Hand-over after the visit to a food wholesaler

They want a low-profile driverless pallet carrier to take over the runs between goods-in and picking. They run and repair their machines themselves. With their sister sites we should plan for 300 machines a year.

**Load.** Up to 1,000 kg, pallet included. The plastic pallet is 1,000 wide, 1,200 long and 150 high, on three lengthwise runners. Its two openings run from 75 to 368 mm either side of the centre line, are open to the floor and have their ceiling at 125 mm. Pallets stand directly on the floor, and the site won't install stands.

**Room.** At most 1,250 wide and 1,550 long over everything. Empty, it passes under conveyors with 300 mm below them. It must turn on the spot, loaded, within a 1,800 mm circle.

**Duty.** One move every four minutes for an 8-hour shift, typically 600 kg over 40 m with an empty return. 1.3 m/s with full load. The charging bays are 48 V and allow for a mean draw of 160 W per machine.

**Surroundings.** Indoors, dry concrete, steps up to 5 mm at the joints. People walk in the same aisles, so ISO 3691-4 applies.

**Upkeep.** Their fitter has hand tools and a 400 kg hoist, which must lift the whole machine. He wants to change a drive wheel, or whatever handles the pallet, without stripping the rest. A machine that dies in an aisle must be movable by hand.

**Money.** They expect to pay about €30,000. We are a sheet-metal and welding shop with our own turning and milling. Tools made only for this product must stay under €15,000 in total.

# The design

### Getting 1,000 kg off the floor and inside the turning circle

The 1,800 circle decides the layout. A pallet truck with fixed forks carries its load beside the drive unit. With the pallet starting 150 from the axle, its far corner swings at √(1,350² + 500²) = 1,440 mm, a circle of 2.9 m. A flat platform that drives under the pallet turns tightly, but two openings 125 high and 293 wide leave no room for it without stands.

So the pallet has to end up on top of the machine. The body is E-shaped, with a fork in each of two slots. The forks run out under the pallet and lift it above the deck, and the body drives in underneath. The forks lower the pallet onto the three prongs, which lie under its three runners. Body and pallet then turn about the same point.

### Reaching past the body

The deck is 170 high. To stand clear of the rear bumpers, the pallet has to travel at least 1,220. One slide in a 950 slot can't do that and stay guided. Two stages of 700 can: at 650 each, the pallet stands 80 clear.

Carrying the load on the extended forks is out. The pallet's centre lies 865 behind the rear casters, and 1,000 kg × 865 far exceeds the machine's 320 kg × 440. Each fork therefore stands on four 70 mm rollers of its own. The front pair takes about two thirds of 500 kg, or 1.6 kN a roller. The fork hangs in upright slots with 14 mm of float down and 33 up, so the rails carry no payload.

One 400 W motor serves both forks through a cross shaft, chains and racks. A motor for each fork would cost a second servo and driver, which the price argues against. Its 32 N m on pinions of 15 mm radius gives 2,130 N at the racks. Wire ropes double the stroke and halve the force to 1,070 N. Rolling 1,080 kg at 2% takes 210 N. A friction limiter on each side slips if a fork is blocked.

The rollers can't turn sideways. At home each fork top therefore lands on three rests in the frame, and the closing scissors pull the rollers 30 off the floor.

### Lifting 240 mm out of a 90 mm fork

The lowered fork is 90 high, against a ceiling of 125. It rises to 330, which puts the runners 35 above the deck. Upright screws with 240 of travel don't fit into 90. Scissors with 400 mm arms do, at two stations per fork.

Their price is thrust at the bottom. At 125 the arms rise 77 over a run of 392, so 4.9 kN of load needs 4.9 × 392/77 = 25 kN. At the top it is 5 kN. A 45 N m gearmotor on a 6 mm lead gives 2π × 45 × 0.9/0.006 = 42 kN. The nut travels 114 mm at 14 mm/s, about 8 s.

Arms, tie bars and pins are 42CrMo4 at about 30 HRC. The scissor joints that carry the thrust run in solid bronze bushes. Nut block and thrust block both pivot level with the screw, so the ball nut isn't bent.

### Keeping the drive wheels on the ground

Sprung wheels set for an empty machine would slip at 1,320 kg. Instead a rocker joins each drive wheel to the caster ahead of it, pivoted 180 ahead of the wheel. The lever lengths put about 41% of the weight on the driven wheels, empty or loaded. The rocker swings 2.4° each way, 18 mm over the 440 between wheel and caster.

Rolling at 2% takes 260 N and accelerating at 0.5 m/s² takes 660 N. Gearboxes of 12:1 would cover that with 960 N and reach 1.96 m/s, but at peak torque they give only 2.3 kN, and a loaded start against a 5 mm step takes 2.4 kN. So they are 15:1. Two wheels at 45 N m and 75 mm radius give 1,200 N, and 2.8 kN at peak. The motor's 3,000 rpm then allows 1.57 m/s, and we set 1.5. The wheel runs on its own bearings on a hollow spindle, so the gearbox carries torque only.

### A frame with two long slots in it

The frame is S355 plate, laser-cut and welded in a jig. Walls and floors are 5 and 6 mm to stay within the hoist's limit. A casting would use up the tooling money. The middle prong can take half the load and hangs from one end, on a 12 mm bridge. The prong itself bends by only about 0.4 mm, but the bridge twists, and I estimate about 5 mm of sag at the free tip.

Deck covers are laser-cut from 3 mm steel, and those over the prongs are bent. The nose is vacuum-formed ABS over one raised tool, as an injection mould would not pay at 300 a year. The navigation scanner stands on a steel seat, clear of the plastic.

### Power, cables and people

Motors, casters, rails, ball screws, scanners, drivers and battery are bought. The 48 V, 28 Ah battery holds 1,344 Wh and sits in the middle prong. Cables run below the deck ribs, and each fork is fed through a drag chain of 28 mm bend radius.

Four corner scanners, contact edges, fork-tip bumpers and two stop buttons feed a safety controller. Braking at 1.7 m/s² from 1.5 m/s takes 0.66 m, inside a 2.2 m field.

### Putting it together and taking it apart

The frame is welded and coated first. The rockers follow from below, then cross shaft and electronics. Each fork is built on a bench, run onto its slide and hoisted in as one module. Ropes, drag chains, battery, nose and covers come last.

For a wheel change, the outer prong covers come off and the machine hangs from four M12 eyes, in nuts welded under the first and last rib of each outer prong. Two of four slings may carry all 320 kg, and a slanting M8 eye is rated for 100, an M12 for 240. With 160 kg at 45°, an eye bends its 8 mm rib with up to 66 N m, or about 210 MPa against a yield of 355. The hoist sets the frame down on trestles, and a jack goes under the rocker; we send both with a site's first machine. Then the side panel comes off, the motor's two plugs are pulled, the rocker pin is drawn and the rocker is let down on the jack. At full reach a fork comes off by three plugs, two cable ties and two shoulder screws with their jam nuts. Latching levers behind the side panels release the wheel brakes by hand.

### Checked against the brief

- **Pallet and 1,000 kg:** the forks fit, with 22 mm between slide and outer runner. The lift has 42 kN against 27 at 125, friction included. Frame strength and weld life are to be tested.
- **No stands:** met.
- **Size:** met with the forks home, at 1,108 wide, 1,381 long and 258 high over bumpers and scanner.
- **Turning:** met, at 1,605 mm. The pallet's corners stay inside that.
- **1.3 m/s loaded:** met by calculation.
- **Shift and 160 W:** I estimate 73 W for the electronics and 4.6 Wh a move, so 142 W and 9.5 hours, to be tested. The 8 hours take 85% of a new battery, so one aged to 80% needs a charging stop in the shift. With 1,000 kg on every move it would be about 190 W and 7 hours, which misses both. Such shifts need a larger battery and more from the bays; whether they occur is to be asked of the buyer. A move takes about 80/1.5 + 4 × 8 + 4 × 4 = 101 s before turns and docking, within its 240.
- **5 mm steps:** to be tested. The rockers have the travel. Starting loaded with both front casters against a step takes about 3.8 kN × 18.7/32.5 = 2.2 kN, or 2.4 kN with rolling resistance, and the wheels give 2 × 106/0.075 = 2.8 kN at peak torque. With 5.3 kN on the driven wheels, the tyres need a friction of 2.4/5.3 = 0.45 for it; their grip is to be tested. The frame still stands on two pivots and two rear casters, so load sharing on a twisted floor is to be tested.
- **ISO 3691-4:** to be assessed, with a risk assessment and the performance level of each safety function before release. No scanner sees a strip beside each flank. After a field has tripped, the flanks are held to 0.1 m/s for the first 40° of a turn. The safety controller sets the same limit after every switch-on, when someone may already stand there.
- **Hoist:** met by calculation, on the M12 eyes. The weight is within the limit at an estimated 320 kg, to be weighed.
- **Repairs and moving by hand:** met in layout, except for pushing a loaded machine over a step. Pushing 1,320 kg takes about 260 N on the flat, so two people. A loaded start against a 5 mm step takes the same 2.4 kN as above, more than they can push. That stays open: with the cartons taken off it is about 0.6 kN, and the buyer has to say if that will do. With the forks out, the machine rolls only straight.
- **Price and tooling:** not costed. Both have to be worked out for 300 a year, with weld jig, nose tool and tyre mould set against the €15,000. The single reach motor, flat welded plate and formed nose serve them.

Two more weak spots are unresolved. The deck tip sags under load: the stress in the twisting bridge must be calculated, and its 12 mm increased if that is too high. The scissors' bronze bushes are loaded hardest at their edges, by my estimate up to 75 MPa of the 100 they bear, so their wear needs a life test.

design.py (build123d, millimetres) builds the pieces and their assembly, and ends with product, the parts list, where each made piece names the folder of its shop programs. Its other words: bodies: what moves as one, the first standing still; joins: how the copies of a body hold; joints: a tree, each at 0 in the pose drawn; stops: copies that meet at the end of a range; loops: pins that close a linkage; couples: gears, screws, belts and cables; rolls: how it runs on the floor; cables: drawn only; order: each copy with the way it comes from, and how far; show: about six seconds of the product at work; along: threaded on before the wire is fixed; bends: pressed aside as the other moves; carries: the load of its use; yearly: how many are made in a year; spec: the ratings, loads, sizes and flows of such a product; drives: what moves each axis; tools: tool points with their payload; harnesses: wires and cables with their ends, holds and runs, cut to length. Part 1 of 5:

FILE: design.py
"""Low-profile pallet robot: an E-shaped body on two drive wheels, with a telescopic scissor fork in each slot.

The nose points to -y and the forks run out to +y. Sizes along y on slides and forks hold with the forks at home.
"""
import functools
import math
from collections import defaultdict

from build123d import *


# ---------------------------------------------------------------- Body
HALF_W, HALF_L, CORNER_R = 534, 605, 60
DECK_Z, COVER_T, SKIN_T, SEAM = 170, 3, 2, 1
SLOT_IN, SLOT_OUT, SLOT_Y = 126, 310, -345
OUTER_SKIRT_Z, MIDDLE_SKIRT_Z, MIDDLE_SKIRT_X = 100, 45, SLOT_IN + 0.5
PANEL_Y, PANEL_Z = 380, 59
LENS_Z, LENS_H, LENS_X, LENS_Y, LENS_PROUD, LENS_DEEP, LENS_EAR = 146, 15, 378, 430, 2, 6, 5
SCAN_Z, SCAN_H, SCAN_X, SCAN_Y = 64, 26, 400, 470
BUMPER_Z, BUMPER_H, BUMPER_T = 28, 30, 20
EDGE_Z, EDGE_SOCKET_X, EDGE_LINK_Y = BUMPER_Z + BUMPER_H / 2, 420, (345, 400)  # sockets in the backs of the contact edges
STOP_BUTTON, RESET_BUTTON, RELEASE_BUTTON = (400, 114), (400, 118), (432, 124)
BUTTON_D, STOP_D = 19, 22
NOSE_X, NOSE_SHOULDER_Y, NOSE_FLANK, NOSE_R, NOSE_DRAFT, NOSE_T = 320, -625, 25, 230, 3, 3
NOSE_APEX_Y = NOSE_SHOULDER_Y - NOSE_X * math.tan(math.radians(NOSE_FLANK))
NOSE_CENTRE_Y = NOSE_APEX_Y + NOSE_R / math.cos(math.radians(NOSE_FLANK))
HUMP_X, HUMP_Y, HUMP_Z = 180, -611, 184
LIDAR_Y, LIDAR_Z, LIDAR_PCD = -680, HUMP_Z + 1, 74
START_BUTTON, MAIN_SWITCH, MODE_SWITCH, ANTENNA, GRILLE = (40, 77), (176, 133), (176, 99), (-190, 103), (-52, 74)

# ---------------------------------------------------------------- Welded frame
CLEARANCE, PLATE, SIDE_T, RIB_T, RIB_W, BRIDGE_T, BRIDGE_W = 25, 6, 5, 8, 30, 12, 80
FLOOR_Z, FRAME_Z = CLEARANCE + PLATE, DECK_Z - COVER_T
FRAME_X, FRAME_Y = HALF_W - SKIN_T, HALF_L - SKIN_T
SIDE_X, END_Y, MIDDLE_X, RIB_Z = FRAME_X - SIDE_T, FRAME_Y - PLATE, SLOT_IN - COVER_T, FRAME_Z - RIB_T
BRIDGE_Y, BRIDGE_Z, WING_X, RIB_X, LUG_Y, CORNER_FLOOR_Y = SLOT_Y - 25, FRAME_Z - BRIDGE_T, (260, 450), 317, 560, 515
OUTER_RIBS, MIDDLE_RIBS = (-320, -50, 150, 350), (SLOT_Y + RIB_W / 2, 75, FRAME_Y - RIB_W / 2)
OUTER_SCREWS_X, MIDDLE_SCREW_X, LUG_SCREW_X = (345, 508), 95, 430
BRIDGE_SCREWS_X, SHELF_SCREWS_X, SHELF_SCREW_Y = (-508, -270, -90, 90, 270, 508), (-240, -90, 90, 240), -588
NOSE_SCREWS = [(x, -614) for x in (-275, -205, 205, 275)]
PANEL_SCREWS = [(y, z) for y in (-360, -120, 120, 360) for z in (68, 150)]
CORNER_END_SCREWS, CORNER_SIDE_SCREWS = [(338, 112), (338, 145)], [(397, 75), (397, 145)]
MOTOR_WAY_Y, SIGNAL_WAY_Y, FORK_WAY_Y, REAR_WAY_Y, WAY_Z = -518, -485, -452, 110, 142  # where the wires cross a lane
FRONT_WAY_Y, FRONT_WAY, GROMMET_D = (MOTOR_WAY_Y + SIGNAL_WAY_Y) / 2, (58, 18), 28
LANE_X, LANE_Y, LANE_R = (298, 346), -530, 20
STRUT_HEAD_X, STRUT_FOOT_X, STRUT_KNEE, RELIEF_R, RELIEF_TOE = (410, 455), 475, (505, SCAN_Z - PLATE), 20, 8
SEAT_Z, SEAT_HALF, SEAT_SCREWS, LIDAR_SPACER_D, HOIST_X = FRAME_Z - PLATE, 72, [(-60, -589), (60, -589)], 8, 400
HOIST_RIBS, HOIST_NUT_H = (OUTER_RIBS[0], OUTER_RIBS[-1]), 10
# Holes for the cable mounts that hang overhead or above the roller chains
PEG_D, LANE_TIES_Y, LANE_TIE_Z, RIB_TIES_X, RIB_TIE_Y, WING_TIE_X, BRIDGE_TIE = 4.8, (-420, -275, -150, -10, 60), WAY_Z + 3, (338, 355), 6, 310, (432, -385)
BAY_TIES = [(x, -415) for x in (45, -75, -185)]

# ---------------------------------------------------------------- Forks
FORK_X, FORK_HALF, FORK_T, FORK_LOW, FORK_HIGH = 218, 82, 5, 90, 330
TRAY_Z, SPLIT_Z, TRAY_ROOT, TOP_ROOT, TIP_Y, TIP_GAP = 7, 49, -341, -324, 556, 3
TRAY_FLOOR = TRAY_Z + PLATE
ARM, ARM_T, OUTER_EYE_R, INNER_EYE_R, WAIST_R, TRACK_R = 400, 9.5, 14, 14.5, 23, 15
PIN_D, SLIDER_D, ROCKER_D, CENTRE_D = 16, 18, 20, 25
STATIONS = (-305, 128)
PIN_Z = TRAY_FLOOR + TRACK_R
OVERTRAVEL, UNDERTRAVEL = 3, 2  # from the working heights to the steel stops: of the nut at the top, of the fork top at the bottom
RISE, RISE_LOW = (top - FORK_T - TRACK_R - PIN_Z for top in (FORK_HIGH, FORK_LOW - UNDERTRAVEL))
RUN, RUN_LOW = (math.sqrt(ARM ** 2 - rise ** 2) for rise in (RISE, RISE_LOW))
NUT_STROKE, ARM_ANGLE = RUN_LOW - RUN, math.degrees(math.asin(RISE / ARM))
# ISO 3547 flanged bushes by their bore: seat, flange diameter, length, flange thickness
BUSHES = {10: (12, 18, 7, 1), PIN_D: (18, 24, 12, 1), ROCKER_D: (23, 30, 11.5, 1.5)}
BUSH_SEAT, BUSH_FLANGE = ({d: sizes[k] for d, sizes in BUSHES.items()} for k in (0, 3))
# Solid bronze bushes of the three joints that carry the thrust, by their bore: seat and length. Of the 100 MPa that they bear in motion, their edges
# see 60, 75 and 57 when 1000 kg is picked up at a height of 125
SOLID_BUSHES, BUSH_PROUD = {PIN_D: (22, 15), SLIDER_D: (24, 20), CENTRE_D: (33, 12)}, 1.5
# Lanes across a fork, from its middle outward. Arms and tie bars are ground, and a shim ring at each upper lug takes up what welding leaves
SPINE_U, SPINE_T, SPINE_Z, TIE_U, TIE_T, END_PLAY, LUG_SHIM_T = 31, 6, 76, 40.5, 7.5, 0.2, 1
LUG_W, LUG_H, PIVOT_LUG_T = 34, 32, 8
TRACK_W, BUSH_GAP = BUSHES[PIN_D][2] - BUSH_FLANGE[PIN_D], BUSH_FLANGE[PIN_D] + END_PLAY
INNER_U = TIE_U + TIE_T + END_PLAY + BUSH_PROUD
OUTER_U = INNER_U + ARM_T + END_PLAY + BUSH_PROUD
RING_U, CENTRE_RING_U = OUTER_U + ARM_T + END_PLAY, OUTER_U - BUSH_PROUD + SOLID_BUSHES[CENTRE_D][1] + END_PLAY
LOWER_ROLLER_U, UPPER_ROLLER_U = INNER_U + ARM_T + 0.5, OUTER_U - BUSH_GAP - TRACK_W
LOWER_LUG_U, UPPER_LUG_U = OUTER_U - BUSH_PROUD - END_PLAY - PIVOT_LUG_T, INNER_U + ARM_T + BUSH_GAP + LUG_SHIM_T
PIN_RIM, PIN_HEAD_H, SLIDER_HEAD_H, SUNK_HEAD_D, PIN_TAIL, RUN_FIT, PIN_PRESS, PULLER_L = 3, 2.5, 1.2, 30, 3, 0.04, 0.04, 12
# Screw drive
SCREW_Z, SCREW_D, SCREW_L, NECK_D, LEAD, LIFT_MOTOR_L, MOTOR_PLATE_Y, MOTOR_PLATE_T = 45, 32, 188, 27, 6, 220, 87, 10
LIFT_SPIGOT, LIFT_PCD, LIFT_SHAFT = 40, 52, 14  # face of a size 60 planetary gearbox
COUPLING_Y, COUPLING_L, LOCK_NUT_H, THRUST_Y, THRUST_L = 99, 45, 8, 153, 64
NUT_Y, NUT_L, NUT_D, NUT_FLANGE_T, NUT_TAIL, BLOCK_HALF_H = 221, 40, 50, 12, 16, 30
THRUST_HALF, THRUST_BORE, THRUST_SHOULDER_D, CAGE_ROOM, THRUST_BLOCK_L = 30, 24, 42, 2, NUT_Y - OVERTRAVEL - THRUST_Y
THRUST_PIN_Y, THRUST_PIN_D, THRUST_PIN_L, THRUST_SET_U = THRUST_Y + THRUST_L / 2, 20, 25, 21
SPINE_END, THRUST_SHIM_T = THRUST_Y + THRUST_BLOCK_L - 2, SPINE_U - THRUST_HALF - END_PLAY / 2
NUT_HOLES = [(32.5 * math.cos(math.radians(a)), 32.5 * math.sin(math.radians(a))) for a in (-45, 0, 45, 135, 180, 225)]  # DIN 69051
TRUNNION_Y, TRUNNION_D, RING_RECESS_D, RING_RECESS = NUT_Y + NUT_L / 2, 25, 35, 2.5
NUT_BLOCK_HALF, TRUNNION_RING_U, TRUNNION_END = TIE_U - RUN_FIT, TIE_U + TIE_T - RING_RECESS, TIE_U + TIE_T + END_PLAY
MOTOR_PLATE_SCREWS_U = (-24, 24)
ROLLER_D, ROLLER_W, ROLLER_HUB_W, AXLE_D, AXLE_HOLE, AXLE_FLAT, FRONT_ROLLERS, REAR_ROLLERS = 70, 56, 57, 20, 20.2, 1.5, (-276, -204), (446, 518)
TIP_FACE_Y, TIP_TOP, TIP_EDGE_L, TIP_EDGE_H, TIP_SOCKET_Z = TIP_Y + FORK_T, FORK_LOW - UNDERTRAVEL, 70, 80, 77
TIP_SENSOR, TIP_SENSOR_Z, TIP_SENSOR_SCREWS, TIP_LEAD = (34, 18, 12), 58, (-11, 11), 4
SWITCH_FACE, FLAG_Z = 11, 51
# The top switch looks down at a flag on the tie bar; the bottom one looks up at the fork top itself, and trips at a height of 91
LIFT_SWITCHES = [(8, FLAG_Z + 2 + SWITCH_FACE), (-35, FORK_LOW - FORK_T - 3 - SWITCH_FACE)]
SPINE_TIES, CHEEK_TIE_Y = [(-290, 58), (-235, 58), (-110, 58), (35, 66), (THRUST_Y - 10, 66)], 60
# At home the fork top lands on three rests of the frame, and the closing scissors draw the rollers off the floor, so that the body can turn
PARK_Y, PARK_T, PARK_LUG_W, PARK_LUG_DROP, REST_GAP, REST_L, REST_Z = 460, 6, 7.5, 16, 2.5, 40, 104
GLIDE_Y, GLIDE_DROP, GLIDE_D, GLIDE_CROWN, GLIDE_H, GLIDE_SINK = PARK_Y - 60, 24.5, 28, 16, 9, 1.5
FORK_PARKED = REST_Z + PARK_LUG_DROP
PARK_LIFT = FORK_PARKED - FORK_LOW

# ---------------------------------------------------------------- Reach
STAGE, STAGE_OUT = 700, 650  # stroke of each of the two stages, and how far each stands out
FORK_OUT = 2 * STAGE_OUT
FLOAT, FLOAT_SCREWS, FLOAT_Z = (-14, PARK_LIFT + UNDERTRAVEL + 1), (-250, -55), 48
FLOAT_EAR_W, FLOAT_EAR_Z, FLOAT_WASHER_T = 24, FLOAT_Z + 10, 0.8
SHOULDER_D, SHOULDER_L, SHOULDER_THREAD, SHOULDER_THREAD_L = 10, 10, 8, 9
FLOAT_SLOT_Z, FLOAT_SLOT = FLOAT_Z + sum(FLOAT) / 2, FLOAT[1] - FLOAT[0]
CARRIAGE_T, BAR_T, PAD_T = 9, 9.5, 11.6  # ground from plate of 10, 10 and 12
CARRIAGE_Z, CARRIAGE_TOP, SHIM_PACK_T = 80, 90, 2.5
RAIL_Z, RAIL_W, RAIL_H, RAIL_L, RAIL_Y = 50, 15, 10, 970, 37.5  # MGN15
BLOCK_H, BLOCK_W, BLOCK_L, BLOCK_TAP_L = 16, 32, 59, 4  # MGN15H
BLOCK_SCREW_IN, CARRIAGE_SCREW_L, PAD_SCREW_L = BLOCK_TAP_L - 0.5, 12, 14
BLOCK_HOLES = [(a, b) for a in (-12.5, 12.5) for b in (-12.5, 12.5)]
RAIL_HOLES = [-470 + 40 * k for k in range(24)]
CARRIAGE_X = FORK_X + FORK_HALF + (SHOULDER_L + FLOAT_WASHER_T - CARRIAGE_T) / 2
BAR_X = CARRIAGE_X + CARRIAGE_T + BLOCK_H
RACK_X = BAR_X + BAR_T
WALL_X = RACK_X + BLOCK_H + PAD_T + SHIM_PACK_T
PRONG_X = WALL_X + PLATE
FRAME_BLOCKS, FORK_BLOCKS = (300, 485), (-400, -210)
PAD_Y = sum(FRAME_BLOCKS) / 2
PAD_BOLTS, PAD_BOLT_HOLE, PAD_WASHER_T = [PAD_Y + y for y in (-103, -72, 72, 103)], 11, 2
BAR_Y, BAR_Z, SHELF_T, SHELF_Y, SHELF_SCREWS = (-520, 565), (34, 78), 2, -45, (-375, -125, 125, 375)
SLIDE_NOSE_SCREWS, GUIDE_Y, GUIDE_L, GUIDE_LEG, GUIDE_T, GUIDE_SCREWS, GUIDE_SCREW_Z = (531, 541), -155, 680, 16, 3, (-250, 0, 250), 51
SHEAVES, SHEAVE_PD, SHEAVE_W, ROPE_D, ROPE_X = (-475, 552), 44, 8, 2.5, BAR_X - 5
ROPE_LUG_Y, ROPE_LUG_L, ROPE_LUG_SCREWS, SWAGE_L = -290, 48, (-6, 6), 20
ANCHOR_Y, ANCHOR_L, ANCHOR_EAR, ADJUSTER_L, TAKE_UP, ROPE_NUT_H = 392, 76, 12, 35, 12, 3.2
DOG_L, DOG_W, DOG_Z, DOG_H, DOG_SCREWS, BUFFER_H, BUFFER_X = 30, 21, 45, 20, (-7, 7), 10, WALL_X - 11
DOG_Y = BAR_Y[0] + DOG_L / 2
MODULE, PINION_TEETH, RACK_GAPS, RACK_W, RACK_H, RACK_Z, BACKLASH = 1.5, 20, 155, 10, 15, 67, 0.15
TOOTH_PITCH, PINION_R = math.pi * MODULE, MODULE * PINION_TEETH / 2
PINION_Y, SHAFT_Z, SHAFT_D, PINION_D, KEY_W = 225, RACK_Z + RACK_H - MODULE + PINION_R, 15, 20, 5
KEYS = {SHAFT_D: (KEY_W, 28, 3), PINION_D: (6, 18, 3.5)}  # DIN 6885 A by the shaft: width, length, depth of the seat
RACK_Y, RACK_SCREWS, RACK_SCREW_Z = PINION_Y + 64 * TOOTH_PITCH - STAGE_OUT, (-330, -165, 0, 165, 330), 5.8
CHAIN_PITCH, SPROCKET_TEETH, CHAIN_SPAN = 9.525, 20, 82  # ISO 606 06B
SPROCKET_R, SPROCKET_X, CHAIN_W = CHAIN_PITCH / 2 / math.sin(math.pi / SPROCKET_TEETH), RACK_X + RACK_W + 0.5, 13.5
SPROCKET_D, SPROCKET_T, GAP_R, GAP_FLANK = 65, 5.3, 3.3, 25
CHAIN_X, CROSS_Y, GUIDE_Z = WALL_X - 10, PINION_Y - CHAIN_SPAN * CHAIN_PITCH, 60.5  # the joining link's clip faces the wall
HOUSING_X, HOUSING_D, HOUSING_FLANGE_D, HOUSING_PCD, LONG_HOUSING, SHORT_HOUSING = WALL_X + 0.5, 68, 92, 80, 52, 11.5
SPROCKET_L, LIMITER_L = HOUSING_X - SPROCKET_X, 36
LIMITER_X = HOUSING_X - 1.2 - LIMITER_L
CROSS_HALF, TENSIONER_Y, TENSIONER_Z, TENSIONER_SCREWS = HOUSING_X + 10, 160, 138, (-10, 10)
TENSIONER_T, TENSIONER_TRAVEL, TENSIONER_ROWS = 18, 10, 3
REACH_MOTOR_SCREWS = [(x, SHAFT_Z + z) for x in (-22, 22) for z in (-28, 28)]
DRAG_R, DRAG_W, DRAG_H, DRAG_X, DRAG_END_Y, DRAG_BEND_Y, DRAG_LINK = 28, 18, 15, 323, -375, -410, 20
DRAG_Z = BAR_Z[1] + SHELF_T + DRAG_H / 2

# ---------------------------------------------------------------- Running gear
WHEEL_R, WHEEL_W, WHEEL_X, HUB_D, CAP_D, CAP_PCD, CAP_T, CAP_PILOT, CAP_PLAY = 75, 50, 470, 130, 100, 82, 5, 2, 0.1
TREAD_GROOVES, TREAD_CROWN = [(HUB_D - 4, z, 6) for z in (10, 34)], 0.5
BEAM_X, BEAM_T, PIVOT, TUBE_D, ROCK = 456, 12, (-180, 136), 32, 2.4
DRIVE_SPIGOT, DRIVE_PCD, DRIVE_SHAFT, DRIVE_KEY, DRIVE_MOTOR_L = 60, 70, 20, 6, 285  # face of a size 80 planetary gearbox
HAND_RELEASE = (-245, -2)  # from the wheel's axis
SPINDLE_FLANGE_T, WHEEL_BEARINGS_X, BEAM_CLAMP_HOLES = 8, (480, 503), [(-60, 75), (-130, 100)]
CASTER_X, CASTER_Y, CASTER_H, CASTER_R, CASTER_TRAIL, CASTER_PLATE_T = 449, 440, 100, 37.5, 20, 10
CASTER_HOLES = [(x, y) for x in (-35, 35) for y in (-35, 35)]

# ---------------------------------------------------------------- Electrics
BATTERY, BATTERY_Y = (206, 380, 120), 315
BATTERY_SCREWS = [(x, y) for x in (-80, 80) for y in (-199, 199)]
TRAY_Y, TRAY_HALF, SPACER_H, E_PLATE_T, BOARD_T = (-310, 55), 112, 10, 4, 1.6
E_PLATE_Z = FLOOR_Z + SPACER_H + E_PLATE_T
E_PLATE_SCREWS = [(x, y) for x in (-103, 103) for y in (-300, -130, 45)]
CONTROL_BOARD, CONTROL_Y, POWER_BOARD, POWER_Y = (170, 110), -245, (180, 80), -130
# Boxed units: width, length, height and place
DRIVER, WHEEL_DRIVER_AT, REACH_DRIVER_AT = (86, 120, 32), (245, -470), (150, -470)
COMPUTER, COMPUTER_AT, SAFETY, SAFETY_AT = (125, 90, 48), (-118, -488), (66, 100, 50), (70, -465)
CONVERTER, CONVERTER_AT, CONTACTOR, CONTACTOR_AT = (60, 80, 28), (-66, -20), (46, 46, 48), (5, -25)
FUSE, FUSE_AT, FLOOR_CAMERA, FLOOR_CAMERA_AT = (24, 64, 18), (68, -10), (40, 70, 70), (-110, 126)  # the camera's place on the front wall
SPEAKER, SPEAKER_AT, SCANNER_AT, SCANNER_SCREWS = (40, 30, 40), (-62, -692), (488, 559), (-21, 21)
CHARGE_RELAY, CHARGE_RELAY_AT, CHARGE_FUSE_AT, LOGIC_FUSE, LOGIC_FUSE_AT = (40, 40, 36), (58, 546), (-62, 542), (16, 26, 22), (-15, 97)
RESISTOR, RESISTOR_AT, DOCK_SWITCH = (40, 140, 20), (128, 126), (68, 125)  # places on the front and the end wall
CHARGE_SOCKET, CHARGE_SOCKET_AT, CHARGE_SOCKET_SCREWS, CHARGE_SOCKET_FLANGE = (12, 19, 16), (101, 125), (-12.5, 12.5), 2  # XT60E-F
EAR, EAR_T, LUG_T = 10, 3, 1
CAMERA_Z, CAMERA_SCREWS_X, PAD_Z, PAD_X, INSULATOR_T, INSULATOR_SCREWS_X = 125, (-40, 40), 65, 35, 10, (-82, 82)

# ---------------------------------------------------------------- Load
PALLET, PALLET_OPENING, PALLET_Y, CARTON = (1000, 1200, 150), 125, 5, (496, 597, 505)

# ---------------------------------------------------------------- Standard sizes
CLEAR = {3: 3.4, 4: 4.5, 5: 5.5, 6: 6.6, 8: 9}
PITCH = {3: 0.5, 4: 0.7, 5: 0.8, 6: 1, 8: 1.25, 12: 1, 19: 1, 20: 1, 22: 1}
CAP_HEAD, HEX_KEY, SUNK = {3: 5.5, 4: 7, 5: 8.5, 6: 10, 8: 13}, {3: 2.5, 4: 3, 5: 4, 6: 5, 8: 6}, 2.24
RINGS = {15: (14.3, 1), 16: (15.2, 1), 18: (17, 1.2), 20: (19, 1.2), 25: (23.9, 1.2), 45: (42.5, 1.75)}  # DIN 471: groove diameter, thickness
E_CLIPS = {12: (23, 10.2, 1.3), 15: (29, 12.6, 1.5)}  # DIN 6799 by the groove: outside, gap, thickness
BEARINGS = {"6002": (15, 32, 9), "6204": (20, 47, 14), "61909": (45, 68, 12), "30304D": (20, 52, 16.25)}
LEAD_IN, PRESS_FIT, SLIP_FIT, SPIGOT_FIT = 0.5, 0.012, 0.012, 0.02
EDGE_BREAK = 0.3  # on the cut edges of the large plates and covers that a hand meets; it is cut, but left undrawn
THRUST_SEAT, HUB_SEAT, SPINDLE_SEAT = 51.98, 67.975, 44.98  # middle of 52 N7, 68 N7 and 45 g6


# ================================================================ Features that many pieces share
def area(a0, a1, b0, b1, r=0, mode=Mode.ADD):
    """A rectangle of the open sketch, from edge to edge."""
    with Locations(((a0 + a1) / 2, (b0 + b1) / 2)):
        if r:
            RectangleRounded(abs(a1 - a0), abs(b1 - b0), r, mode=mode)
        else:
            Rectangle(abs(a1 - a0), abs(b1 - b0), mode=mode)


def window(a0, a1, b0, b1, r=0):
    area(a0, a1, b0, b1, r, Mode.SUBTRACT)


def outline(points, mode=Mode.ADD):
    """A polygon of the open sketch, whichever way round its corners are listed."""
    turn = sum(a[0] * b[1] - a[1] * b[0] for a, b in zip(points, points[1:] + points[:1]))
    Polygon(*(points if turn > 0 else points[::-1]), align=None, mode=mode)


def both_sides(points):
    return points + [(-a, b) for a, b in points[::-1] if a]


def holes(points, d):
    with Locations(*points):
        Circle(d / 2, mode=Mode.SUBTRACT)


def bolt_circle(d, count, start=45, centre=(0, 0)):
    angles = [math.radians(start + 360 * k / count) for k in range(count)]
    return [(centre[0] + d / 2 * math.cos(a), centre[1] + d / 2 * math.sin(a)) for a in angles]


def along(point, way, x_way=None):
    """The place at a point whose z axis points this way; on a level axis, x points up."""
    x_way = x_way or ((1, 0, 0) if abs(way[2]) > 0.9 else (0, 0, 1))
    return Plane(origin=point, x_dir=x_way, z_dir=way).location


def block(x0, x1, y0, y1, z0, z1, mode=Mode.ADD):
    with Locations(((x0 + x1) / 2, (y0 + y1) / 2, (z0 + z1) / 2)):
        Box(abs(x1 - x0), abs(y1 - y0), abs(z1 - z0), mode=mode)


def boss(points, way, d, length, mode=Mode.ADD):
    with Locations(*[along(p, way) for p in points]):
        Cylinder(d / 2, length, align=(Align.CENTER, Align.CENTER, Align.MIN), mode=mode)


def drill(points, way, d, depth):
    boss(points, way, d, depth, Mode.SUBTRACT)


def countersink(points, way, d, hole):
    with Locations(*[along(p, way) for p in points]):
        Cone(d / 2, hole / 2, (d - hole) / 2, align=(Align.CENTER, Align.CENTER, Align.MIN), mode=Mode.SUBTRACT)


def sink_screws(points, way, size, below=0):
    """Seats for ISO 10642 heads, flush or so far below the face."""
    countersink(points, way, SUNK * size + 2 * below, CLEAR[size])


def steps(start, *lengths, lead=LEAD_IN):
    """A turned contour as (radius, z), from (diameter, z at its end) pairs, with a lead-in at both ends; a bore's lead is negative."""
    points, z = [], start
    for d, end in lengths:
        points += [(d / 2, z), (d / 2, end)]
        z = end
    (r0, z0), (r1, z1) = points[0], points[-1]
    return [(r0 - lead, z0), (r0, z0 + abs(lead)), *points[1:-1], (r1, z1 - abs(lead)), (r1 - lead, z1)]


def bores(start, *lengths):
    return steps(start, *lengths, lead=-LEAD_IN)


def ring_groove(shaft, z):
    return RINGS[shaft][0], z, RINGS[shaft][1] + 0.1


def turn(outer, inner=None, grooves=()):
    """Revolves the contours about z in the open part, and sinks the grooves (diameter, z, width)."""
    with BuildSketch(Plane.XZ, mode=Mode.PRIVATE) as half:
        outline(outer + (inner or [(0, outer[0][1]), (0, outer[-1][1])])[::-1])
        for d, z, width in grooves:
            window(d / 2, d / 2 + 5, z, z + width)
    revolve(half.sketch, Axis.Z)


def keyway(shaft, width, z0, z1):
    """A hub's DIN 6885 keyway, toward +x."""
    block(0, shaft / 2 + width / 2 - 0.2, -width / 2, width / 2, z0, z1, Mode.SUBTRACT)


def keys(shaft, places, mode=Mode.ADD):
    """In the open part: parallel keys along a shaft on the z axis, or their seats."""
    width, length, seat = KEYS[shaft]
    with BuildSketch(Plane.YZ.offset(shaft / 2 - seat), mode=Mode.PRIVATE) as plan:
        with Locations(*[(0, z) for z in places]):
            SlotOverall(length, width, rotation=90)
    extrude(plan.sketch, amount=width, mode=mode)


def other_hand(part):
    with BuildPart() as p:
        add(mirror(part, Plane.YZ, mode=Mode.PRIVATE))
    return p.part


O, X, Y, Z = (0, 0, 0), (1, 0, 0), (0, 1, 0), (0, 0, 1)
BACK_X, FORE, DOWN = (-1, 0, 0), (0, -1, 0), (0, 0, -1)


# ================================================================ Frame
def nose_plan(inset, rear):
    """The nose seen from above: two flanks and a round tip."""
    x, shift = NOSE_X - inset, inset / math.cos(math.radians(NOSE_FLANK))
    shoulder = NOSE_APEX_Y + shift + x * math.tan(math.radians(NOSE_FLANK))
    with BuildSketch(mode=Mode.PRIVATE) as plan:
        outline(both_sides([(0, NOSE_APEX_Y + shift), (x, shoulder), (x, rear)]))
        tip, shoulders, _ = plan.vertices().group_by(Axis.Y)
        fillet(shoulders, max(22 - inset, 3))
        fillet(plan.vertices().sort_by(Axis.Y)[0], NOSE_R - inset)
    return plan.sketch


def ears(size, at=(0, 0), across=False):
    """The two fixing holes of a boxed unit; across: it is turned by 90 degrees."""
    a, b = size[0] / 2 - 8, (size[1] + EAR) / 2
    a, b = (-b, a) if across else (a, b)
    return [(at[0] + s * a, at[1] + s * b) for s in (-1, 1)]


def board_holes(size, y=0):
    return [(a * (size[0] / 2 - 5), y + b * (size[1] / 2 - 5)) for a in (-1, 1) for b in (-1, 1)] + [(0, y)]


FLOOR_UNITS = [("Servo driver", DRIVER, (-WHEEL_DRIVER_AT[0], WHEEL_DRIVER_AT[1])), ("Servo driver", DRIVER, WHEEL_DRIVER_AT),
               ("Servo driver", DRIVER, REACH_DRIVER_AT), ("Computer", COMPUTER, COMPUTER_AT), ("Safety controller", SAFETY, SAFETY_AT),
               ("Speaker", SPEAKER, SPEAKER_AT)]
PLATE_UNITS = [("Converter", CONVERTER, CONVERTER_AT), ("Contactor", CONTACTOR, CONTACTOR_AT), ("Main fuse", FUSE, FUSE_AT)]
BATTERY_UNITS = [("Logic fuse", LOGIC_FUSE, LOGIC_FUSE_AT), ("Charge fuse", FUSE, CHARGE_FUSE_AT), ("Charge relay", CHARGE_RELAY, CHARGE_RELAY_AT)]


def make_centre_floor():
    with BuildPart() as p:
        with BuildSketch():
            add(nose_plan(0, LANE_Y))
            area(-WALL_X, WALL_X, -FRAME_Y, SLOT_Y)
            area(-MIDDLE_X, MIDDLE_X, SLOT_Y, FRAME_Y)
            for s in (-1, 1):
                window(s * LANE_X[0], s * LANE_X[1], LANE_Y, SLOT_Y + 2 * LANE_R, LANE_R)
            holes([hole for _, size, at in FLOOR_UNITS for hole in ears(size, at)], 4)
            holes([hole for _, size, at in BATTERY_UNITS for hole in ears(size, at, True)], 4)
            holes(E_PLATE_SCREWS, 3)
            holes([(x, BATTERY_Y + y) for x, y in BATTERY_SCREWS], 6)
            with Locations((FLOOR_CAMERA_AT[0], -FRAME_Y - FLOOR_CAMERA[2] / 2)):  # the floor camera lights and sees 120 x 77 through this
                RectangleRounded(90, 58, 6, mode=Mode.SUBTRACT)
            holes(bolt_circle(LIDAR_PCD, 4, centre=(0, LIDAR_Y)), 12)  # the driver reaches the scanner's screws through these
        extrude(amount=PLATE)
    return p.part


def make_inner_wall():
    """Carries the reach guides on the slot's side, and the rocker on the other."""
    with BuildPart() as p:
        with BuildSketch(Plane.YZ):
            area(-FRAME_Y, FRAME_Y, CLEARANCE, FRAME_Z)
            for y in (*OUTER_RIBS, LUG_Y):
                window(y - RIB_W / 2 - 0.1, y + RIB_W / 2 + 0.1, RIB_Z, DECK_Z)
            window(-HALF_L, SLOT_Y + 0.1, BRIDGE_Z, DECK_Z)
            for y in (CROSS_Y, PINION_Y):
                holes([(y, SHAFT_Z)], HOUSING_D + 0.2)
                holes(bolt_circle(HOUSING_PCD, 4, centre=(y, SHAFT_Z)), 5)
            holes([(y, RAIL_Z) for y in PAD_BOLTS], PAD_BOLT_HOLE)
            holes([(GUIDE_Y + y, GUIDE_SCREW_Z) for y in GUIDE_SCREWS], 5)
            holes([(y, LANE_TIE_Z) for y in LANE_TIES_Y], PEG_D)
            holes([(TENSIONER_Y + y, TENSIONER_Z - k * TENSIONER_TRAVEL) for y in TENSIONER_SCREWS for k in range(TENSIONER_ROWS)], 5)
            holes([(DOG_Y, DOG_Z), (DOG_Y + STAGE, DOG_Z)], 12)
            holes([PIVOT], PIN_D)
            holes([(REAR_WAY_Y, WAY_Z)], GROMMET_D)
            with Locations((FRONT_WAY_Y, WAY_Z)):
                SlotOverall(*FRONT_WAY, mode=Mode.SUBTRACT)
        extrude(amount=PLATE / 2, both=True)
    return p.part


def make_side_wall():
    """Steps down at both ends, under the light lens and the scanner slot."""
    with BuildPart() as p:
        with BuildSketch(Plane.YZ):
            end, lens, slot = HALF_L - CORNER_R, LENS_Y - 15, SCAN_Y - 2
            outline(both_sides([(end, CLEARANCE), (end, SCAN_Z - 1), (slot, SCAN_Z - 1), (slot, SCAN_Z + SCAN_H + 2), (slot + 25, SCAN_Z + SCAN_H + 2),
                                (slot + 25, LENS_Z - 2), (lens, LENS_Z - 2), (lens, FRAME_Z)]))
            window(170, 335, 65, 135, 15)
            holes([(y, RAIL_Z) for y in PAD_BOLTS], 15)  # the driver reaches the block pad's screws through these
            holes([(y, EDGE_Z) for y in EDGE_LINK_Y], 15)
            window(-335, -215, 65, 135, 15)  # a hand reaches the brake's release lever through this
            holes(PANEL_SCREWS + [(s * y, z) for s in (-1, 1) for y, z in CORNER_SIDE_SCREWS], 5)
            holes([PIVOT], ROCKER_D)
            holes([RELEASE_BUTTON], 28)
        extrude(amount=SIDE_T / 2, both=True)
    return p.part


def make_middle_wall():
    with BuildPart() as p:
        with BuildSketch(Plane.YZ):
            area(SLOT_Y, END_Y, FLOOR_Z, BRIDGE_Z)
            window(PARK_Y - REST_L / 2 - 0.1, PARK_Y + REST_L / 2 + 0.1, REST_Z - PARK_T, REST_Z + 0.3)
        extrude(amount=PLATE / 2, both=True)
    return p.part


def on_front_wall(s):
    """The place of that side's brake resistor, which the wall cools."""
    return along((s * RESISTOR_AT[0], -END_Y, RESISTOR_AT[1]), Y)


FLOOR_CAMERA_SEAT = along((FLOOR_CAMERA_AT[0], -FRAME_Y, FLOOR_CAMERA_AT[1]), FORE)  # its lens is 102 above the ground


def make_front_wall():
    units = [(on_front_wall(-1), RESISTOR), (on_front_wall(1), RESISTOR), (FLOOR_CAMERA_SEAT, FLOOR_CAMERA)]
    unit_screws = [(place * Pos(*hole)).position for place, size in units for hole in ears(size)]
    with BuildPart() as p:
        with BuildSketch(Plane.XZ):
            area(-WALL_X, WALL_X, FLOOR_Z, FRAME_Z - PLATE)
            window(-180, -55, 42, 80, 10)
            window(-16, 16, 134, DECK_Z, 8)
            window(-SEAT_HALF - 5, SEAT_HALF + 5, SEAT_Z - RIB_T - 1, DECK_Z, 3)
            holes([(at.X, at.Z) for at in unit_screws], 4)
            holes(REACH_MOTOR_SCREWS, CLEAR[6])
            holes([(s * x, z) for s in (-1, 1) for x, z in CORNER_END_SCREWS], 5)
        extrude(amount=PLATE / 2, both=True)
    return p.part


def make_bulkhead():
    """Its ends run out in soft toes under the bridge, which flexes over the lanes."""
    with BuildPart() as p:
        with BuildSketch(Plane.XZ):
            area(-LANE_X[0], LANE_X[0], FLOOR_Z, BRIDGE_Z)
            window(-110, 110, 48, 143, 12)
            holes(both_sides([(LANE_X[0], BRIDGE_Z - RELIEF_TOE - RELIEF_R)]), 2 * RELIEF_R)
        extrude(amount=RIB_T / 2, both=True)
    return p.part


def make_end_wall():
    """Closes the middle prong, with openings for the pallet camera, the charging pads and the charge socket; the dock switch screws into it."""
    with BuildPart() as p:
        with BuildSketch(Plane.XZ):
            area(-MIDDLE_X, MIDDLE_X, FLOOR_Z, BRIDGE_Z)
            window(-31, 31, CAMERA_Z - 12, CAMERA_Z + 12, 5)
            window(-68, 68, PAD_Z - 20, PAD_Z + 20, 5)
            holes([(x, CAMERA_Z) for x in CAMERA_SCREWS_X] + [(x, PAD_Z) for x in INSULATOR_SCREWS_X], CLEAR[5])
            holes([DOCK_SWITCH], 12)
            with Locations(CHARGE_SOCKET_AT):
                Rectangle(CHARGE_SOCKET[0] + 0.4, CHARGE_SOCKET[1] + 0.4, mode=Mode.SUBTRACT)
                holes([(0, z) for z in CHARGE_SOCKET_SCREWS], 3)
        extrude(amount=PLATE / 2, both=True)
    return p.part


def make_rear_post():
    with BuildPart() as p:
        with BuildSketch(Plane.XZ):
            area(RIB_X, WALL_X, OUTER_SKIRT_Z, FRAME_Z)
            holes(CORNER_END_SCREWS, 5)
        extrude(amount=PLATE / 2, both=True)
    return p.part


def middle_rib(y):
    """In the open sketch: a rib across the middle prong, tapped for the cover and for a pallet sensor."""
    area(COVER_T - MIDDLE_X, MIDDLE_X - COVER_T, y - RIB_W / 2, y + RIB_W / 2)
    holes([(-MIDDLE_SCREW_X, y), (MIDDLE_SCREW_X, y)], 5)
    holes([(0, y)], 12)


def make_bridge():
    """Hangs the middle prong, with up to half the payload, between the outer ones; its wings reach over the slides' lanes to the front wall."""
    edge, (inner, outer) = SLOT_Y - BRIDGE_W, WING_X
    below = [hole for _, size, at in FLOOR_UNITS for hole in ears(size, at) if hole[1] > edge or abs(hole[0]) > inner]
    with BuildPart() as p:
        with BuildSketch() as plan:
            outline(both_sides([(SIDE_X, SLOT_Y), (SIDE_X, -415), (505, -490), (outer, -525), (outer, -LUG_Y - 10), (PRONG_X + 20, -LUG_Y - 10),
                                (WALL_X, -END_Y), (inner, -END_Y), (inner, edge)]))
            fillet(plan.vertices().filter_by_position(Axis.Y, edge - 1, edge + 1), 25)
            middle_rib(MIDDLE_RIBS[0])
            holes([(x, BRIDGE_Y) for x in BRIDGE_SCREWS_X] + [(s * LUG_SCREW_X, -LUG_Y) for s in (-1, 1)], 5)
            holes([(s * (BEAM_X + BEAM_T / 2), BRIDGE_Y) for s in (-1, 1)], 4)
            holes(both_sides([BRIDGE_TIE] + [(WING_TIE_X, y) for y in (MOTOR_WAY_Y, SIGNAL_WAY_Y, FORK_WAY_Y)]) + BAY_TIES, PEG_D)
            holes(below + [(s * CASTER_X + x, y - CASTER_Y) for s in (-1, 1) for x, y in CASTER_HOLES], 13)  # for the driver
        extrude(amount=BRIDGE_T)
    return p.part


def make_outer_rib():
    with BuildPart() as p:
        with BuildSketch():
            area(RIB_X, SIDE_X, -RIB_W / 2, RIB_W / 2)
            holes([(x, 0) for x in OUTER_SCREWS_X], 5)
            holes([(BEAM_X + BEAM_T / 2, 0)], 4)
            holes([(DRAG_X + 2, 0)], CLEAR[4])
            holes([(x, RIB_TIE_Y) for x in RIB_TIES_X], PEG_D)
            holes([(HOIST_X, 0)], 13)  # for a DIN 580 M12 lifting eye; its nut is under the first and last rib of each side
        extrude(amount=RIB_T)
        sink_screws([(DRAG_X + 2, 0, RIB_T)], DOWN, 4)
    return p.part


def make_prong_brace():
    """A diagonal between the first two ribs, against side blows at the rear caster."""
    front, rear = OUTER_RIBS[0] + RIB_W / 2, OUTER_RIBS[1] - RIB_W / 2
    with BuildPart() as p:
        with BuildSketch():
            outline([(PRONG_X, front + 28), (PRONG_X, front), (PRONG_X + 18, front), (SIDE_X, rear - 28), (SIDE_X, rear), (SIDE_X - 18, rear)])
        extrude(amount=SIDE_T / 2, both=True)
    return p.part


def make_middle_rib():
    with BuildPart() as p:
        with BuildSketch():
            middle_rib(0)
        extrude(amount=BRIDGE_T)
    return p.part


def make_cover_lug():
    with BuildPart() as p:
        with BuildSketch():
            area(OUTER_SCREWS_X[0], LUG_SCREW_X + 20, -RIB_W / 2, RIB_W / 2, 5)
            holes([(LUG_SCREW_X, 0)], 5)
        extrude(amount=RIB_T)
    return p.part


def make_nose_shelf():
    """Lies on the front wall; the scanner seat is screwed under it."""
    with BuildPart() as p:
        with BuildSketch():
            area(-285, 285, -621, -END_Y - 1, 4)
            area(5 - WING_X[0], WING_X[0] - 5, -621, SHELF_SCREW_Y + 10, 4)
            holes(NOSE_SCREWS + [(x, SHELF_SCREW_Y) for x in SHELF_SCREWS_X], 5)
            holes(SEAT_SCREWS, CLEAR[6])
        extrude(amount=PLATE)
        sink_screws([(x, y, PLATE) for x, y in SEAT_SCREWS], DOWN, 6)
    return p.part


def make_prong_floor():
    with BuildPart() as p:
        with BuildSketch():
            Rectangle(SIDE_X - PRONG_X, 270)
        extrude(amount=PLATE)
    return p.part


def make_corner_floor():
    with BuildPart() as p:
        with BuildSketch():
            RectangleRounded(2 * FRAME_X, 2 * FRAME_Y, CORNER_R)
            area(PRONG_X, SIDE_X, CORNER_FLOOR_Y, HALF_L, mode=Mode.INTERSECT)
            holes([(SCANNER_AT[0] + d, SCANNER_AT[1] - d) for d in SCANNER_SCREWS], 4)
        extrude(amount=PLATE / 2, both=True)
    return p.part


def make_corner_strut():
    """Braces the side wall's front end against the bridge, so that the wheel's load doesn't twist the prong; it stands back from the scanner's view."""
    with BuildPart() as p:
        with BuildSketch(Plane.XZ) as face:
            outline([(STRUT_FOOT_X, FLOOR_Z), (SIDE_X, FLOOR_Z), (SIDE_X, STRUT_KNEE[1]), STRUT_KNEE, (STRUT_HEAD_X[1], BRIDGE_Z), (STRUT_HEAD_X[0], BRIDGE_Z)])
            fillet(face.vertices().sort_by_distance(STRUT_KNEE)[0], 10)
        extrude(amount=PLATE / 2, both=True)
    return p.part


def make_caster_shelf():
    with BuildPart() as p:
        with BuildSketch():
            area(PRONG_X - CASTER_X, SIDE_X - CASTER_X, -50, 50)
            holes(CASTER_HOLES, CLEAR[8])
        extrude(amount=CASTER_PLATE_T)
    return p.part


def make_buffer_post():
    with BuildPart() as p:
        with BuildSketch(Plane.XZ):
            area(-7, WALL_X - BUFFER_X, -11, 11)
            holes([(0, 0)], 4)
        extrude(amount=PLATE / 2, both=True)
    return p.part


def make_rope_anchor():
    """Reaches under the slide; a nut on each side of its two ears tensions the ropes and sets the fork's place."""
    with BuildPart() as p:
        with BuildSketch():
            area(-4, WALL_X - ROPE_X, -ANCHOR_L / 2, ANCHOR_L / 2)
            window(-10, 10, ANCHOR_EAR - ANCHOR_L / 2, ANCHOR_L / 2 - ANCHOR_EAR, 3)
        extrude(amount=RIB_T / 2, both=True)
        drill([(0, -ANCHOR_L / 2, 0)], Y, CLEAR[4], ANCHOR_L)
    return p.part


def park_rest(reach):
    with BuildPart() as p:
        block(0, reach, -REST_L / 2, REST_L / 2, -PARK_T, 0)
    return p.part


def make_park_rest():
    """Stands through the middle wall, and is welded from inside."""
    return park_rest(FORK_X - FORK_HALF - REST_GAP - MIDDLE_X + PLATE)


def make_outer_park_rest():
    """Reaches from the inner wall over the slide and the drag chain."""
    return park_rest(WALL_X - FORK_X - FORK_HALF - REST_GAP)


def make_root_park_rest():
    """Reaches from the bulkhead under the fork top's front edge."""
    return park_rest(TOP_ROOT + 10 - SLOT_Y)


# ================================================================ Skin
def deck_plan(inset=0, mode=Mode.ADD):
    RectangleRounded(2 * (HALF_W - inset), 2 * (HALF_L - inset), CORNER_R - inset, mode=mode)


def corner_band(outer, inner, x0, y0, end=1):
    """The strip between two insets of the body's outline, round the right corner at that end."""
    with BuildSketch(mode=Mode.PRIVATE) as band:
        deck_plan(outer)
        deck_plan(inner, Mode.SUBTRACT)
        area(x0, HALF_W + 50, end * y0, end * (HALF_L + 50), mode=Mode.INTERSECT)
    return band.sketch


FRONT_COVER_SCREWS = ([(x, BRIDGE_Y) for x in BRIDGE_SCREWS_X] + [(x, SHELF_SCREW_Y) for x in SHELF_SCREWS_X]
                      + [(-LUG_SCREW_X, -LUG_Y), (LUG_SCREW_X, -LUG_Y)])
PRONG_COVER_SCREWS = [(x, y) for x in OUTER_SCREWS_X for y in OUTER_RIBS] + [(LUG_SCREW_X, LUG_Y)]
MIDDLE_COVER_SCREWS = [(s * MIDDLE_SCREW_X, y) for s in (-1, 1) for y in MIDDLE_RIBS]
COVER_HOLE = 7  # wide enough to leave a land under the countersink


def cover_screw_holes(points):
    drill([(x, y, 0) for x, y in points], DOWN, COVER_HOLE, COVER_T)
    countersink([(x, y, 0) for x, y in points], DOWN, SUNK * 5, COVER_HOLE)


def channel(x0, x1, depth, t):
    """In the open sketch: sheet with its outer face at 0, bent down at x0 and x1 on a radius of one thickness."""
    area(x0, x1, -2 * depth, 0, 2 * t)
    window(x0 + t, x1 - t, t - 2 * depth, -t, t)
    window(x0 - 1, x1 + 1, -3 * depth, -depth)


def rest_notches():
    """In the open part: the skirts are open below the park rests, so that a cover lifts off past the parked forks."""
    block(-HALF_W, HALF_W, PARK_Y - REST_L / 2 - 5, PARK_Y + REST_L / 2 + 5, -DECK_Z, REST_Z + 5 - DECK_Z, Mode.SUBTRACT)


def make_front_cover():
    with BuildPart() as p:
        with BuildSketch():
            deck_plan()
            area(-HALF_W, HALF_W, -HALF_L, SLOT_Y, mode=Mode.INTERSECT)
        extrude(amount=-COVER_T)
        cover_screw_holes(FRONT_COVER_SCREWS)
    return p.part


def make_right_prong_cover():
    with BuildPart() as p:
        with BuildSketch(Plane.XZ.offset(-HALF_L)):
            channel(SLOT_OUT, 2 * HALF_W, DECK_Z - OUTER_SKIRT_Z, COVER_T)
        extrude(amount=HALF_L - SLOT_Y - SEAM)
        with BuildSketch():
            deck_plan()
        extrude(amount=-DECK_Z, mode=Mode.INTERSECT)
        cover_screw_holes(PRONG_COVER_SCREWS)
        rest_notches()
    return p.part


def make_left_prong_cover():
    return other_hand(make_right_prong_cover())


def make_middle_cover():
    with BuildPart() as p:
        with BuildSketch(Plane.XZ.offset(-HALF_L)):
            channel(-MIDDLE_SKIRT_X, MIDDLE_SKIRT_X, DECK_Z - MIDDLE_SKIRT_Z, COVER_T)
        extrude(amount=HALF_L - SLOT_Y - SEAM)
        cover_screw_holes(MIDDLE_COVER_SCREWS)
        drill([(0, y, 0) for y in MIDDLE_RIBS[:2]], DOWN, 14, COVER_T)  # pallet sensors
        rest_notches()
    return p.part


def make_side_panel():
    with BuildPart() as p:
        with BuildSketch(Plane.YZ):
            area(-PANEL_Y, PANEL_Y, PANEL_Z, FRAME_Z - 0.5, 2)
            holes(PANEL_SCREWS, CLEAR[6])
        extrude(amount=SKIN_T / 2, both=True)
    return p.part


def corner_cover(end, button, d, on_side=False):
    """A rolled corner at the front (end = -1) or rear, with the lens window, the scanner slot and one button."""
    inward = (0, -end, 0)
    with BuildPart() as p:
        with BuildSketch(Plane.XY.offset(CLEARANCE)):
            add(corner_band(0, SKIN_T, NOSE_X + SEAM if end < 0 else RIB_X, PANEL_Y + SEAM, end))
        extrude(amount=FRAME_Z - CLEARANCE)
        block(LENS_X - 0.2, HALF_W, end * (LENS_Y - 0.2), end * HALF_L, LENS_Z - 0.2, LENS_Z + LENS_H + 0.2, Mode.SUBTRACT)
        block(SCAN_X, HALF_W, end * SCAN_Y, end * HALF_L, SCAN_Z, SCAN_Z + SCAN_H, Mode.SUBTRACT)
        if end > 0:
            block(SLOT_OUT, WALL_X, END_Y, HALF_L, 0, OUTER_SKIRT_Z, Mode.SUBTRACT)
            drill([(HALF_W, EDGE_LINK_Y[1], EDGE_Z)], BACK_X, 16, SKIN_T)
        drill([(x, end * HALF_L, z) for x, z in CORNER_END_SCREWS], inward, CLEAR[6], SKIN_T)
        drill([(HALF_W, end * y, z) for y, z in CORNER_SIDE_SCREWS], BACK_X, CLEAR[6], SKIN_T)
        drill([(EDGE_SOCKET_X, end * HALF_L, EDGE_Z)], inward, 16, SKIN_T)
        if on_side:
            drill([(HALF_W, *button)], BACK_X, d + 0.3, SKIN_T)
        else:
            drill([(button[0], end * HALF_L, button[1])], inward, d + 0.3, SKIN_T)  # IEC 60947-5-1 panel hole
    return p.part

def make_front_right_corner():
    return corner_cover(-1, STOP_BUTTON, STOP_D)


def make_front_left_corner():
    return other_hand(corner_cover(-1, RESET_BUTTON, BUTTON_D))


def make_rear_right_corner():
    return corner_cover(1, RELEASE_BUTTON, BUTTON_D, on_side=True)


def make_rear_left_corner():
    return other_hand(corner_cover(1, STOP_BUTTON, STOP_D))


def make_light_lens():
    """Stands through the corner's window; its two ears are bonded behind the sheet."""
    with BuildPart() as p:
        with BuildSketch():
            add(corner_band(-LENS_PROUD, LENS_DEEP, LENS_X + 4, LENS_Y + 4))
            add(corner_band(SKIN_T, LENS_DEEP, LENS_X - LENS_EAR, LENS_Y - LENS_EAR))
        extrude(amount=LENS_H / 2, both=True)
    return p.part


@functools.cache
def nose_form(inset, foot=FLOOR_Z, rear=-560):
    """The solid nose, drafted for its forming tool, with the hump under the scanner."""
    lean = math.tan(math.radians(NOSE_DRAFT))
    with BuildPart(mode=Mode.PRIVATE) as p:
        with BuildSketch(Plane.XY.offset(foot)):
            add(nose_plan(inset + (foot - FLOOR_Z) * lean, rear))
        extrude(amount=DECK_Z - inset - foot, taper=NOSE_DRAFT)
        fillet(p.edges().group_by(Axis.Z)[-1].sort_by(Axis.Y)[:-1], 8 - inset)
        with BuildSketch(Plane.XY.offset(DECK_Z - inset)) as hump:
            add(nose_plan(inset + 16, rear))
            area(inset - HUMP_X, HUMP_X - inset, NOSE_APEX_Y, HUMP_Y - inset, mode=Mode.INTERSECT)
            fillet([v for v in hump.vertices() if abs(v.X) > HUMP_X - 10], 18 - inset)
        extrude(amount=HUMP_Z - DECK_Z, taper=8)
        fillet(p.edges().group_by(Axis.Z)[-1], 7 - inset)
    return p.part


def on_nose(x, z, depth=0):
    """The place on the nose's front at about that x, with its z axis pointing out."""
    flank, draft = math.radians(NOSE_FLANK), math.radians(NOSE_DRAFT)
    if abs(x) < NOSE_R * math.sin(flank):
        a = math.asin(x / NOSE_R)
        y = NOSE_CENTRE_Y - NOSE_R * math.cos(a)
    else:
        a, y = math.copysign(flank, x), NOSE_APEX_Y + abs(x) * math.tan(flank)
    level = Vector(math.sin(a), -math.cos(a), 0)
    out = level * math.cos(draft) + Vector(Z) * math.sin(draft)
    return Plane(Vector(x, y, z) - level * (z - FLOOR_Z) * math.tan(draft) - out * depth, (math.cos(a), math.sin(a), 0), out)


NOSE_HOLES = ([(at, BUTTON_D + 0.5) for at in (START_BUTTON, MAIN_SWITCH, MODE_SWITCH, ANTENNA)]
              + [((GRILLE[0] + x, GRILLE[1]), 16) for x in (-22, 0, 22)])
LIDAR_CABLE_D = 25


def make_nose():
    with BuildPart() as p:
        add(nose_form(0))
        add(nose_form(NOSE_T), mode=Mode.SUBTRACT)
        split(bisect_by=Plane.XZ.offset(HALF_L + SEAM / 2))
        split(bisect_by=Plane.XY.offset(FLOOR_Z + 1.5))
        drill([(x, y, DECK_Z) for x, y in NOSE_SCREWS], DOWN, COVER_HOLE, NOSE_T)
        drill([(x, y, HUMP_Z) for x, y in bolt_circle(LIDAR_PCD, 4, centre=(0, LIDAR_Y))], DOWN, LIDAR_SPACER_D + 3, NOSE_T)
        drill([(0, LIDAR_Y, HUMP_Z)], DOWN, LIDAR_CABLE_D, NOSE_T)
        for at, d in NOSE_HOLES:
            with Locations(on_nose(*at)):
                Cylinder(d / 2, 4 * NOSE_T, mode=Mode.SUBTRACT)
    return p.part


def make_speaker_grille():
    with BuildPart() as p:
        with BuildSketch():
            RectangleRounded(80, 30, 4)
            with GridLocations(1, 5, 1, 3):
                SlotOverall(62, 2, mode=Mode.SUBTRACT)
        extrude(amount=8, both=True)
        with Locations(on_nose(*GRILLE).location.inverse() * Pos(0, NOSE_CENTRE_Y, FLOOR_Z)):  # follows the nose's round tip
            for r, mode in ((NOSE_R + 2, Mode.INTERSECT), (NOSE_R, Mode.SUBTRACT)):
                Cone(r, r - DECK_Z * math.tan(math.radians(NOSE_DRAFT)), DECK_Z, align=(Align.CENTER, Align.CENTER, Align.MIN), mode=mode)
    return p.part


def make_scanner_seat():
    """Carries the navigation scanner on four spacers, clear of the nose. All come off together, and the cones of its two screws set it back in its place."""
    with BuildPart() as p:
        with BuildSketch():
            area(-SEAT_HALF, SEAT_HALF, -621, SHELF_SCREW_Y + 10, 6)
            area(-44, 44, LIDAR_Y, -610)
            with Locations((0, LIDAR_Y)):
                Circle(44)
            holes(SEAT_SCREWS, 6)
            holes(bolt_circle(LIDAR_PCD, 4, centre=(0, LIDAR_Y)), CLEAR[4])
            holes([(0, LIDAR_Y)], 50)
        extrude(amount=-RIB_T)
    return p.part


# ================================================================ Running gear
def buffer_land(y, under):
    """The height of the beam's top edge under a buffer, so that they meet at the end of the swing."""
    return under - BUFFER_H - (abs(y - PIVOT[0]) + 5) * math.tan(math.radians(ROCK))


def make_rocker_beam():
    front, rear, seat = buffer_land(BRIDGE_Y, BRIDGE_Z), buffer_land(OUTER_RIBS[1], RIB_Z), CASTER_H + CASTER_PLATE_T
    with BuildPart() as p:
        with BuildSketch(Plane.YZ) as side:
            outline([(-CASTER_Y - 45, seat), (-355, seat), (-200, 75), (-50, 29), (46, 29), (46, 112), (-25, rear), (-90, rear),
                     (PIVOT[0] + 25, 160.5), (PIVOT[0] - 25, 160.5), (-290, front), (-400, front), (-CASTER_Y - 45, seat + 14)])
            fillet(side.vertices().filter_by_position(Axis.X, -380, 50), 20)
            holes([(0, WHEEL_R)], DRIVE_SPIGOT)
            holes(bolt_circle(DRIVE_PCD, 4, centre=(0, WHEEL_R)) + BEAM_CLAMP_HOLES, CLEAR[6])
            holes([PIVOT], TUBE_D + 0.3)
        extrude(amount=BEAM_T / 2, both=True)
    return p.part


def make_caster_plate():
    with BuildPart() as p:
        with BuildSketch():
            RectangleRounded(100, 100, 10)
            holes(CASTER_HOLES, CLEAR[8])
        extrude(amount=CASTER_PLATE_T)
    return p.part


TUBE_X = PRONG_X + BUSH_FLANGE[ROCKER_D] + 0.5
TUBE_L = SIDE_X + PRONG_X - 2 * TUBE_X
ROCKER_TUBE = steps(0, (TUBE_D, TUBE_L)), bores(0, (BUSH_SEAT[ROCKER_D], 14), (22, TUBE_L - 14), (BUSH_SEAT[ROCKER_D], TUBE_L))
ROCKER_PIN_L = FRAME_X - WALL_X - END_PLAY
ROCKER_PIN = (steps(0, (PIN_D - RUN_FIT, PLATE + LEAD_IN))[:-1] + steps(PLATE, (ROCKER_D - RUN_FIT, ROCKER_PIN_L)),)
SPINDLE_X = BEAM_X + BEAM_T
WHEEL_RING_X = WHEEL_BEARINGS_X[1] + BEARINGS["61909"][2]
SPINDLE = (steps(-8, (DRIVE_SPIGOT - SPIGOT_FIT, 0), (88, SPINDLE_FLANGE_T), (51, WHEEL_BEARINGS_X[0] - SPINDLE_X), (SPINDLE_SEAT, 51.5)),
           bores(-8, (35, 51.5)), [ring_groove(45, WHEEL_RING_X - SPINDLE_X)])
WHEEL_HUB = (steps(0, (HUB_D, WHEEL_W), (CAP_D + 8, WHEEL_W + CAP_PILOT)),
             bores(0, (94, 8), (HUB_SEAT, WHEEL_BEARINGS_X[0] + BEARINGS["61909"][2] - WHEEL_X), (62, WHEEL_BEARINGS_X[1] - WHEEL_X), (HUB_SEAT, WHEEL_W),
                   (CAP_D, WHEEL_W + CAP_PILOT)), TREAD_GROOVES)
TREAD = [(r, WHEEL_W / 2 + z) for z, r in both_sides([(-WHEEL_W / 2, WHEEL_R - TREAD_CROWN - 2), (2 - WHEEL_W / 2, WHEEL_R - TREAD_CROWN), (-8, WHEEL_R)])]
TYRE = TREAD, [*WHEEL_HUB[0][:2], *[p for d, z, w in TREAD_GROOVES for p in ((HUB_D / 2, z), (d / 2, z), (d / 2, z + w), (HUB_D / 2, z + w))], (HUB_D / 2, WHEEL_W)]
DRIVE_CAP = steps(-48, (32, 0), (CAP_D - CAP_PLAY, CAP_T)), bores(-48, (DRIVE_SHAFT, CAP_T))


def make_rocker_tube():
    with BuildPart() as p:
        turn(*ROCKER_TUBE)
    return p.part


def make_rocker_pin():
    """Its shoulder stops on the inner wall, and the side panel shuts it in. It is drawn out by the thread in its end."""
    with BuildPart() as p:
        turn(*ROCKER_PIN)
        drill([(0, 0, ROCKER_PIN_L)], DOWN, 6, PULLER_L)
    return p.part


def make_wheel_spindle():
    with BuildPart() as p:
        turn(*SPINDLE)
        screws = [(x, y, SPINDLE_FLANGE_T) for x, y in bolt_circle(DRIVE_PCD, 4)]
        drill(screws, DOWN, CLEAR[6], SPINDLE_FLANGE_T)
        sink_screws(screws, DOWN, 6)
    return p.part


def make_wheel_hub():
    with BuildPart() as p:
        turn(*WHEEL_HUB)
        drill([(x, y, WHEEL_W) for x, y in bolt_circle(CAP_PCD, 6, 0)], DOWN, 6, 15)
    return p.part


def make_tyre():
    with BuildPart() as p:
        turn(*TYRE)
    return p.part


def make_drive_cap():
    """Centred in the hub's recess; reaches through the hollow spindle to the gearbox's keyed shaft."""
    with BuildPart() as p:
        turn(*DRIVE_CAP)
        keyway(DRIVE_SHAFT, DRIVE_KEY, -WHEEL_W, CAP_T)
        screws = [(x, y, CAP_T) for x, y in bolt_circle(CAP_PCD, 6, 0)]
        drill(screws, DOWN, CLEAR[6], CAP_T)
        sink_screws(screws, DOWN, 6)
    return p.part
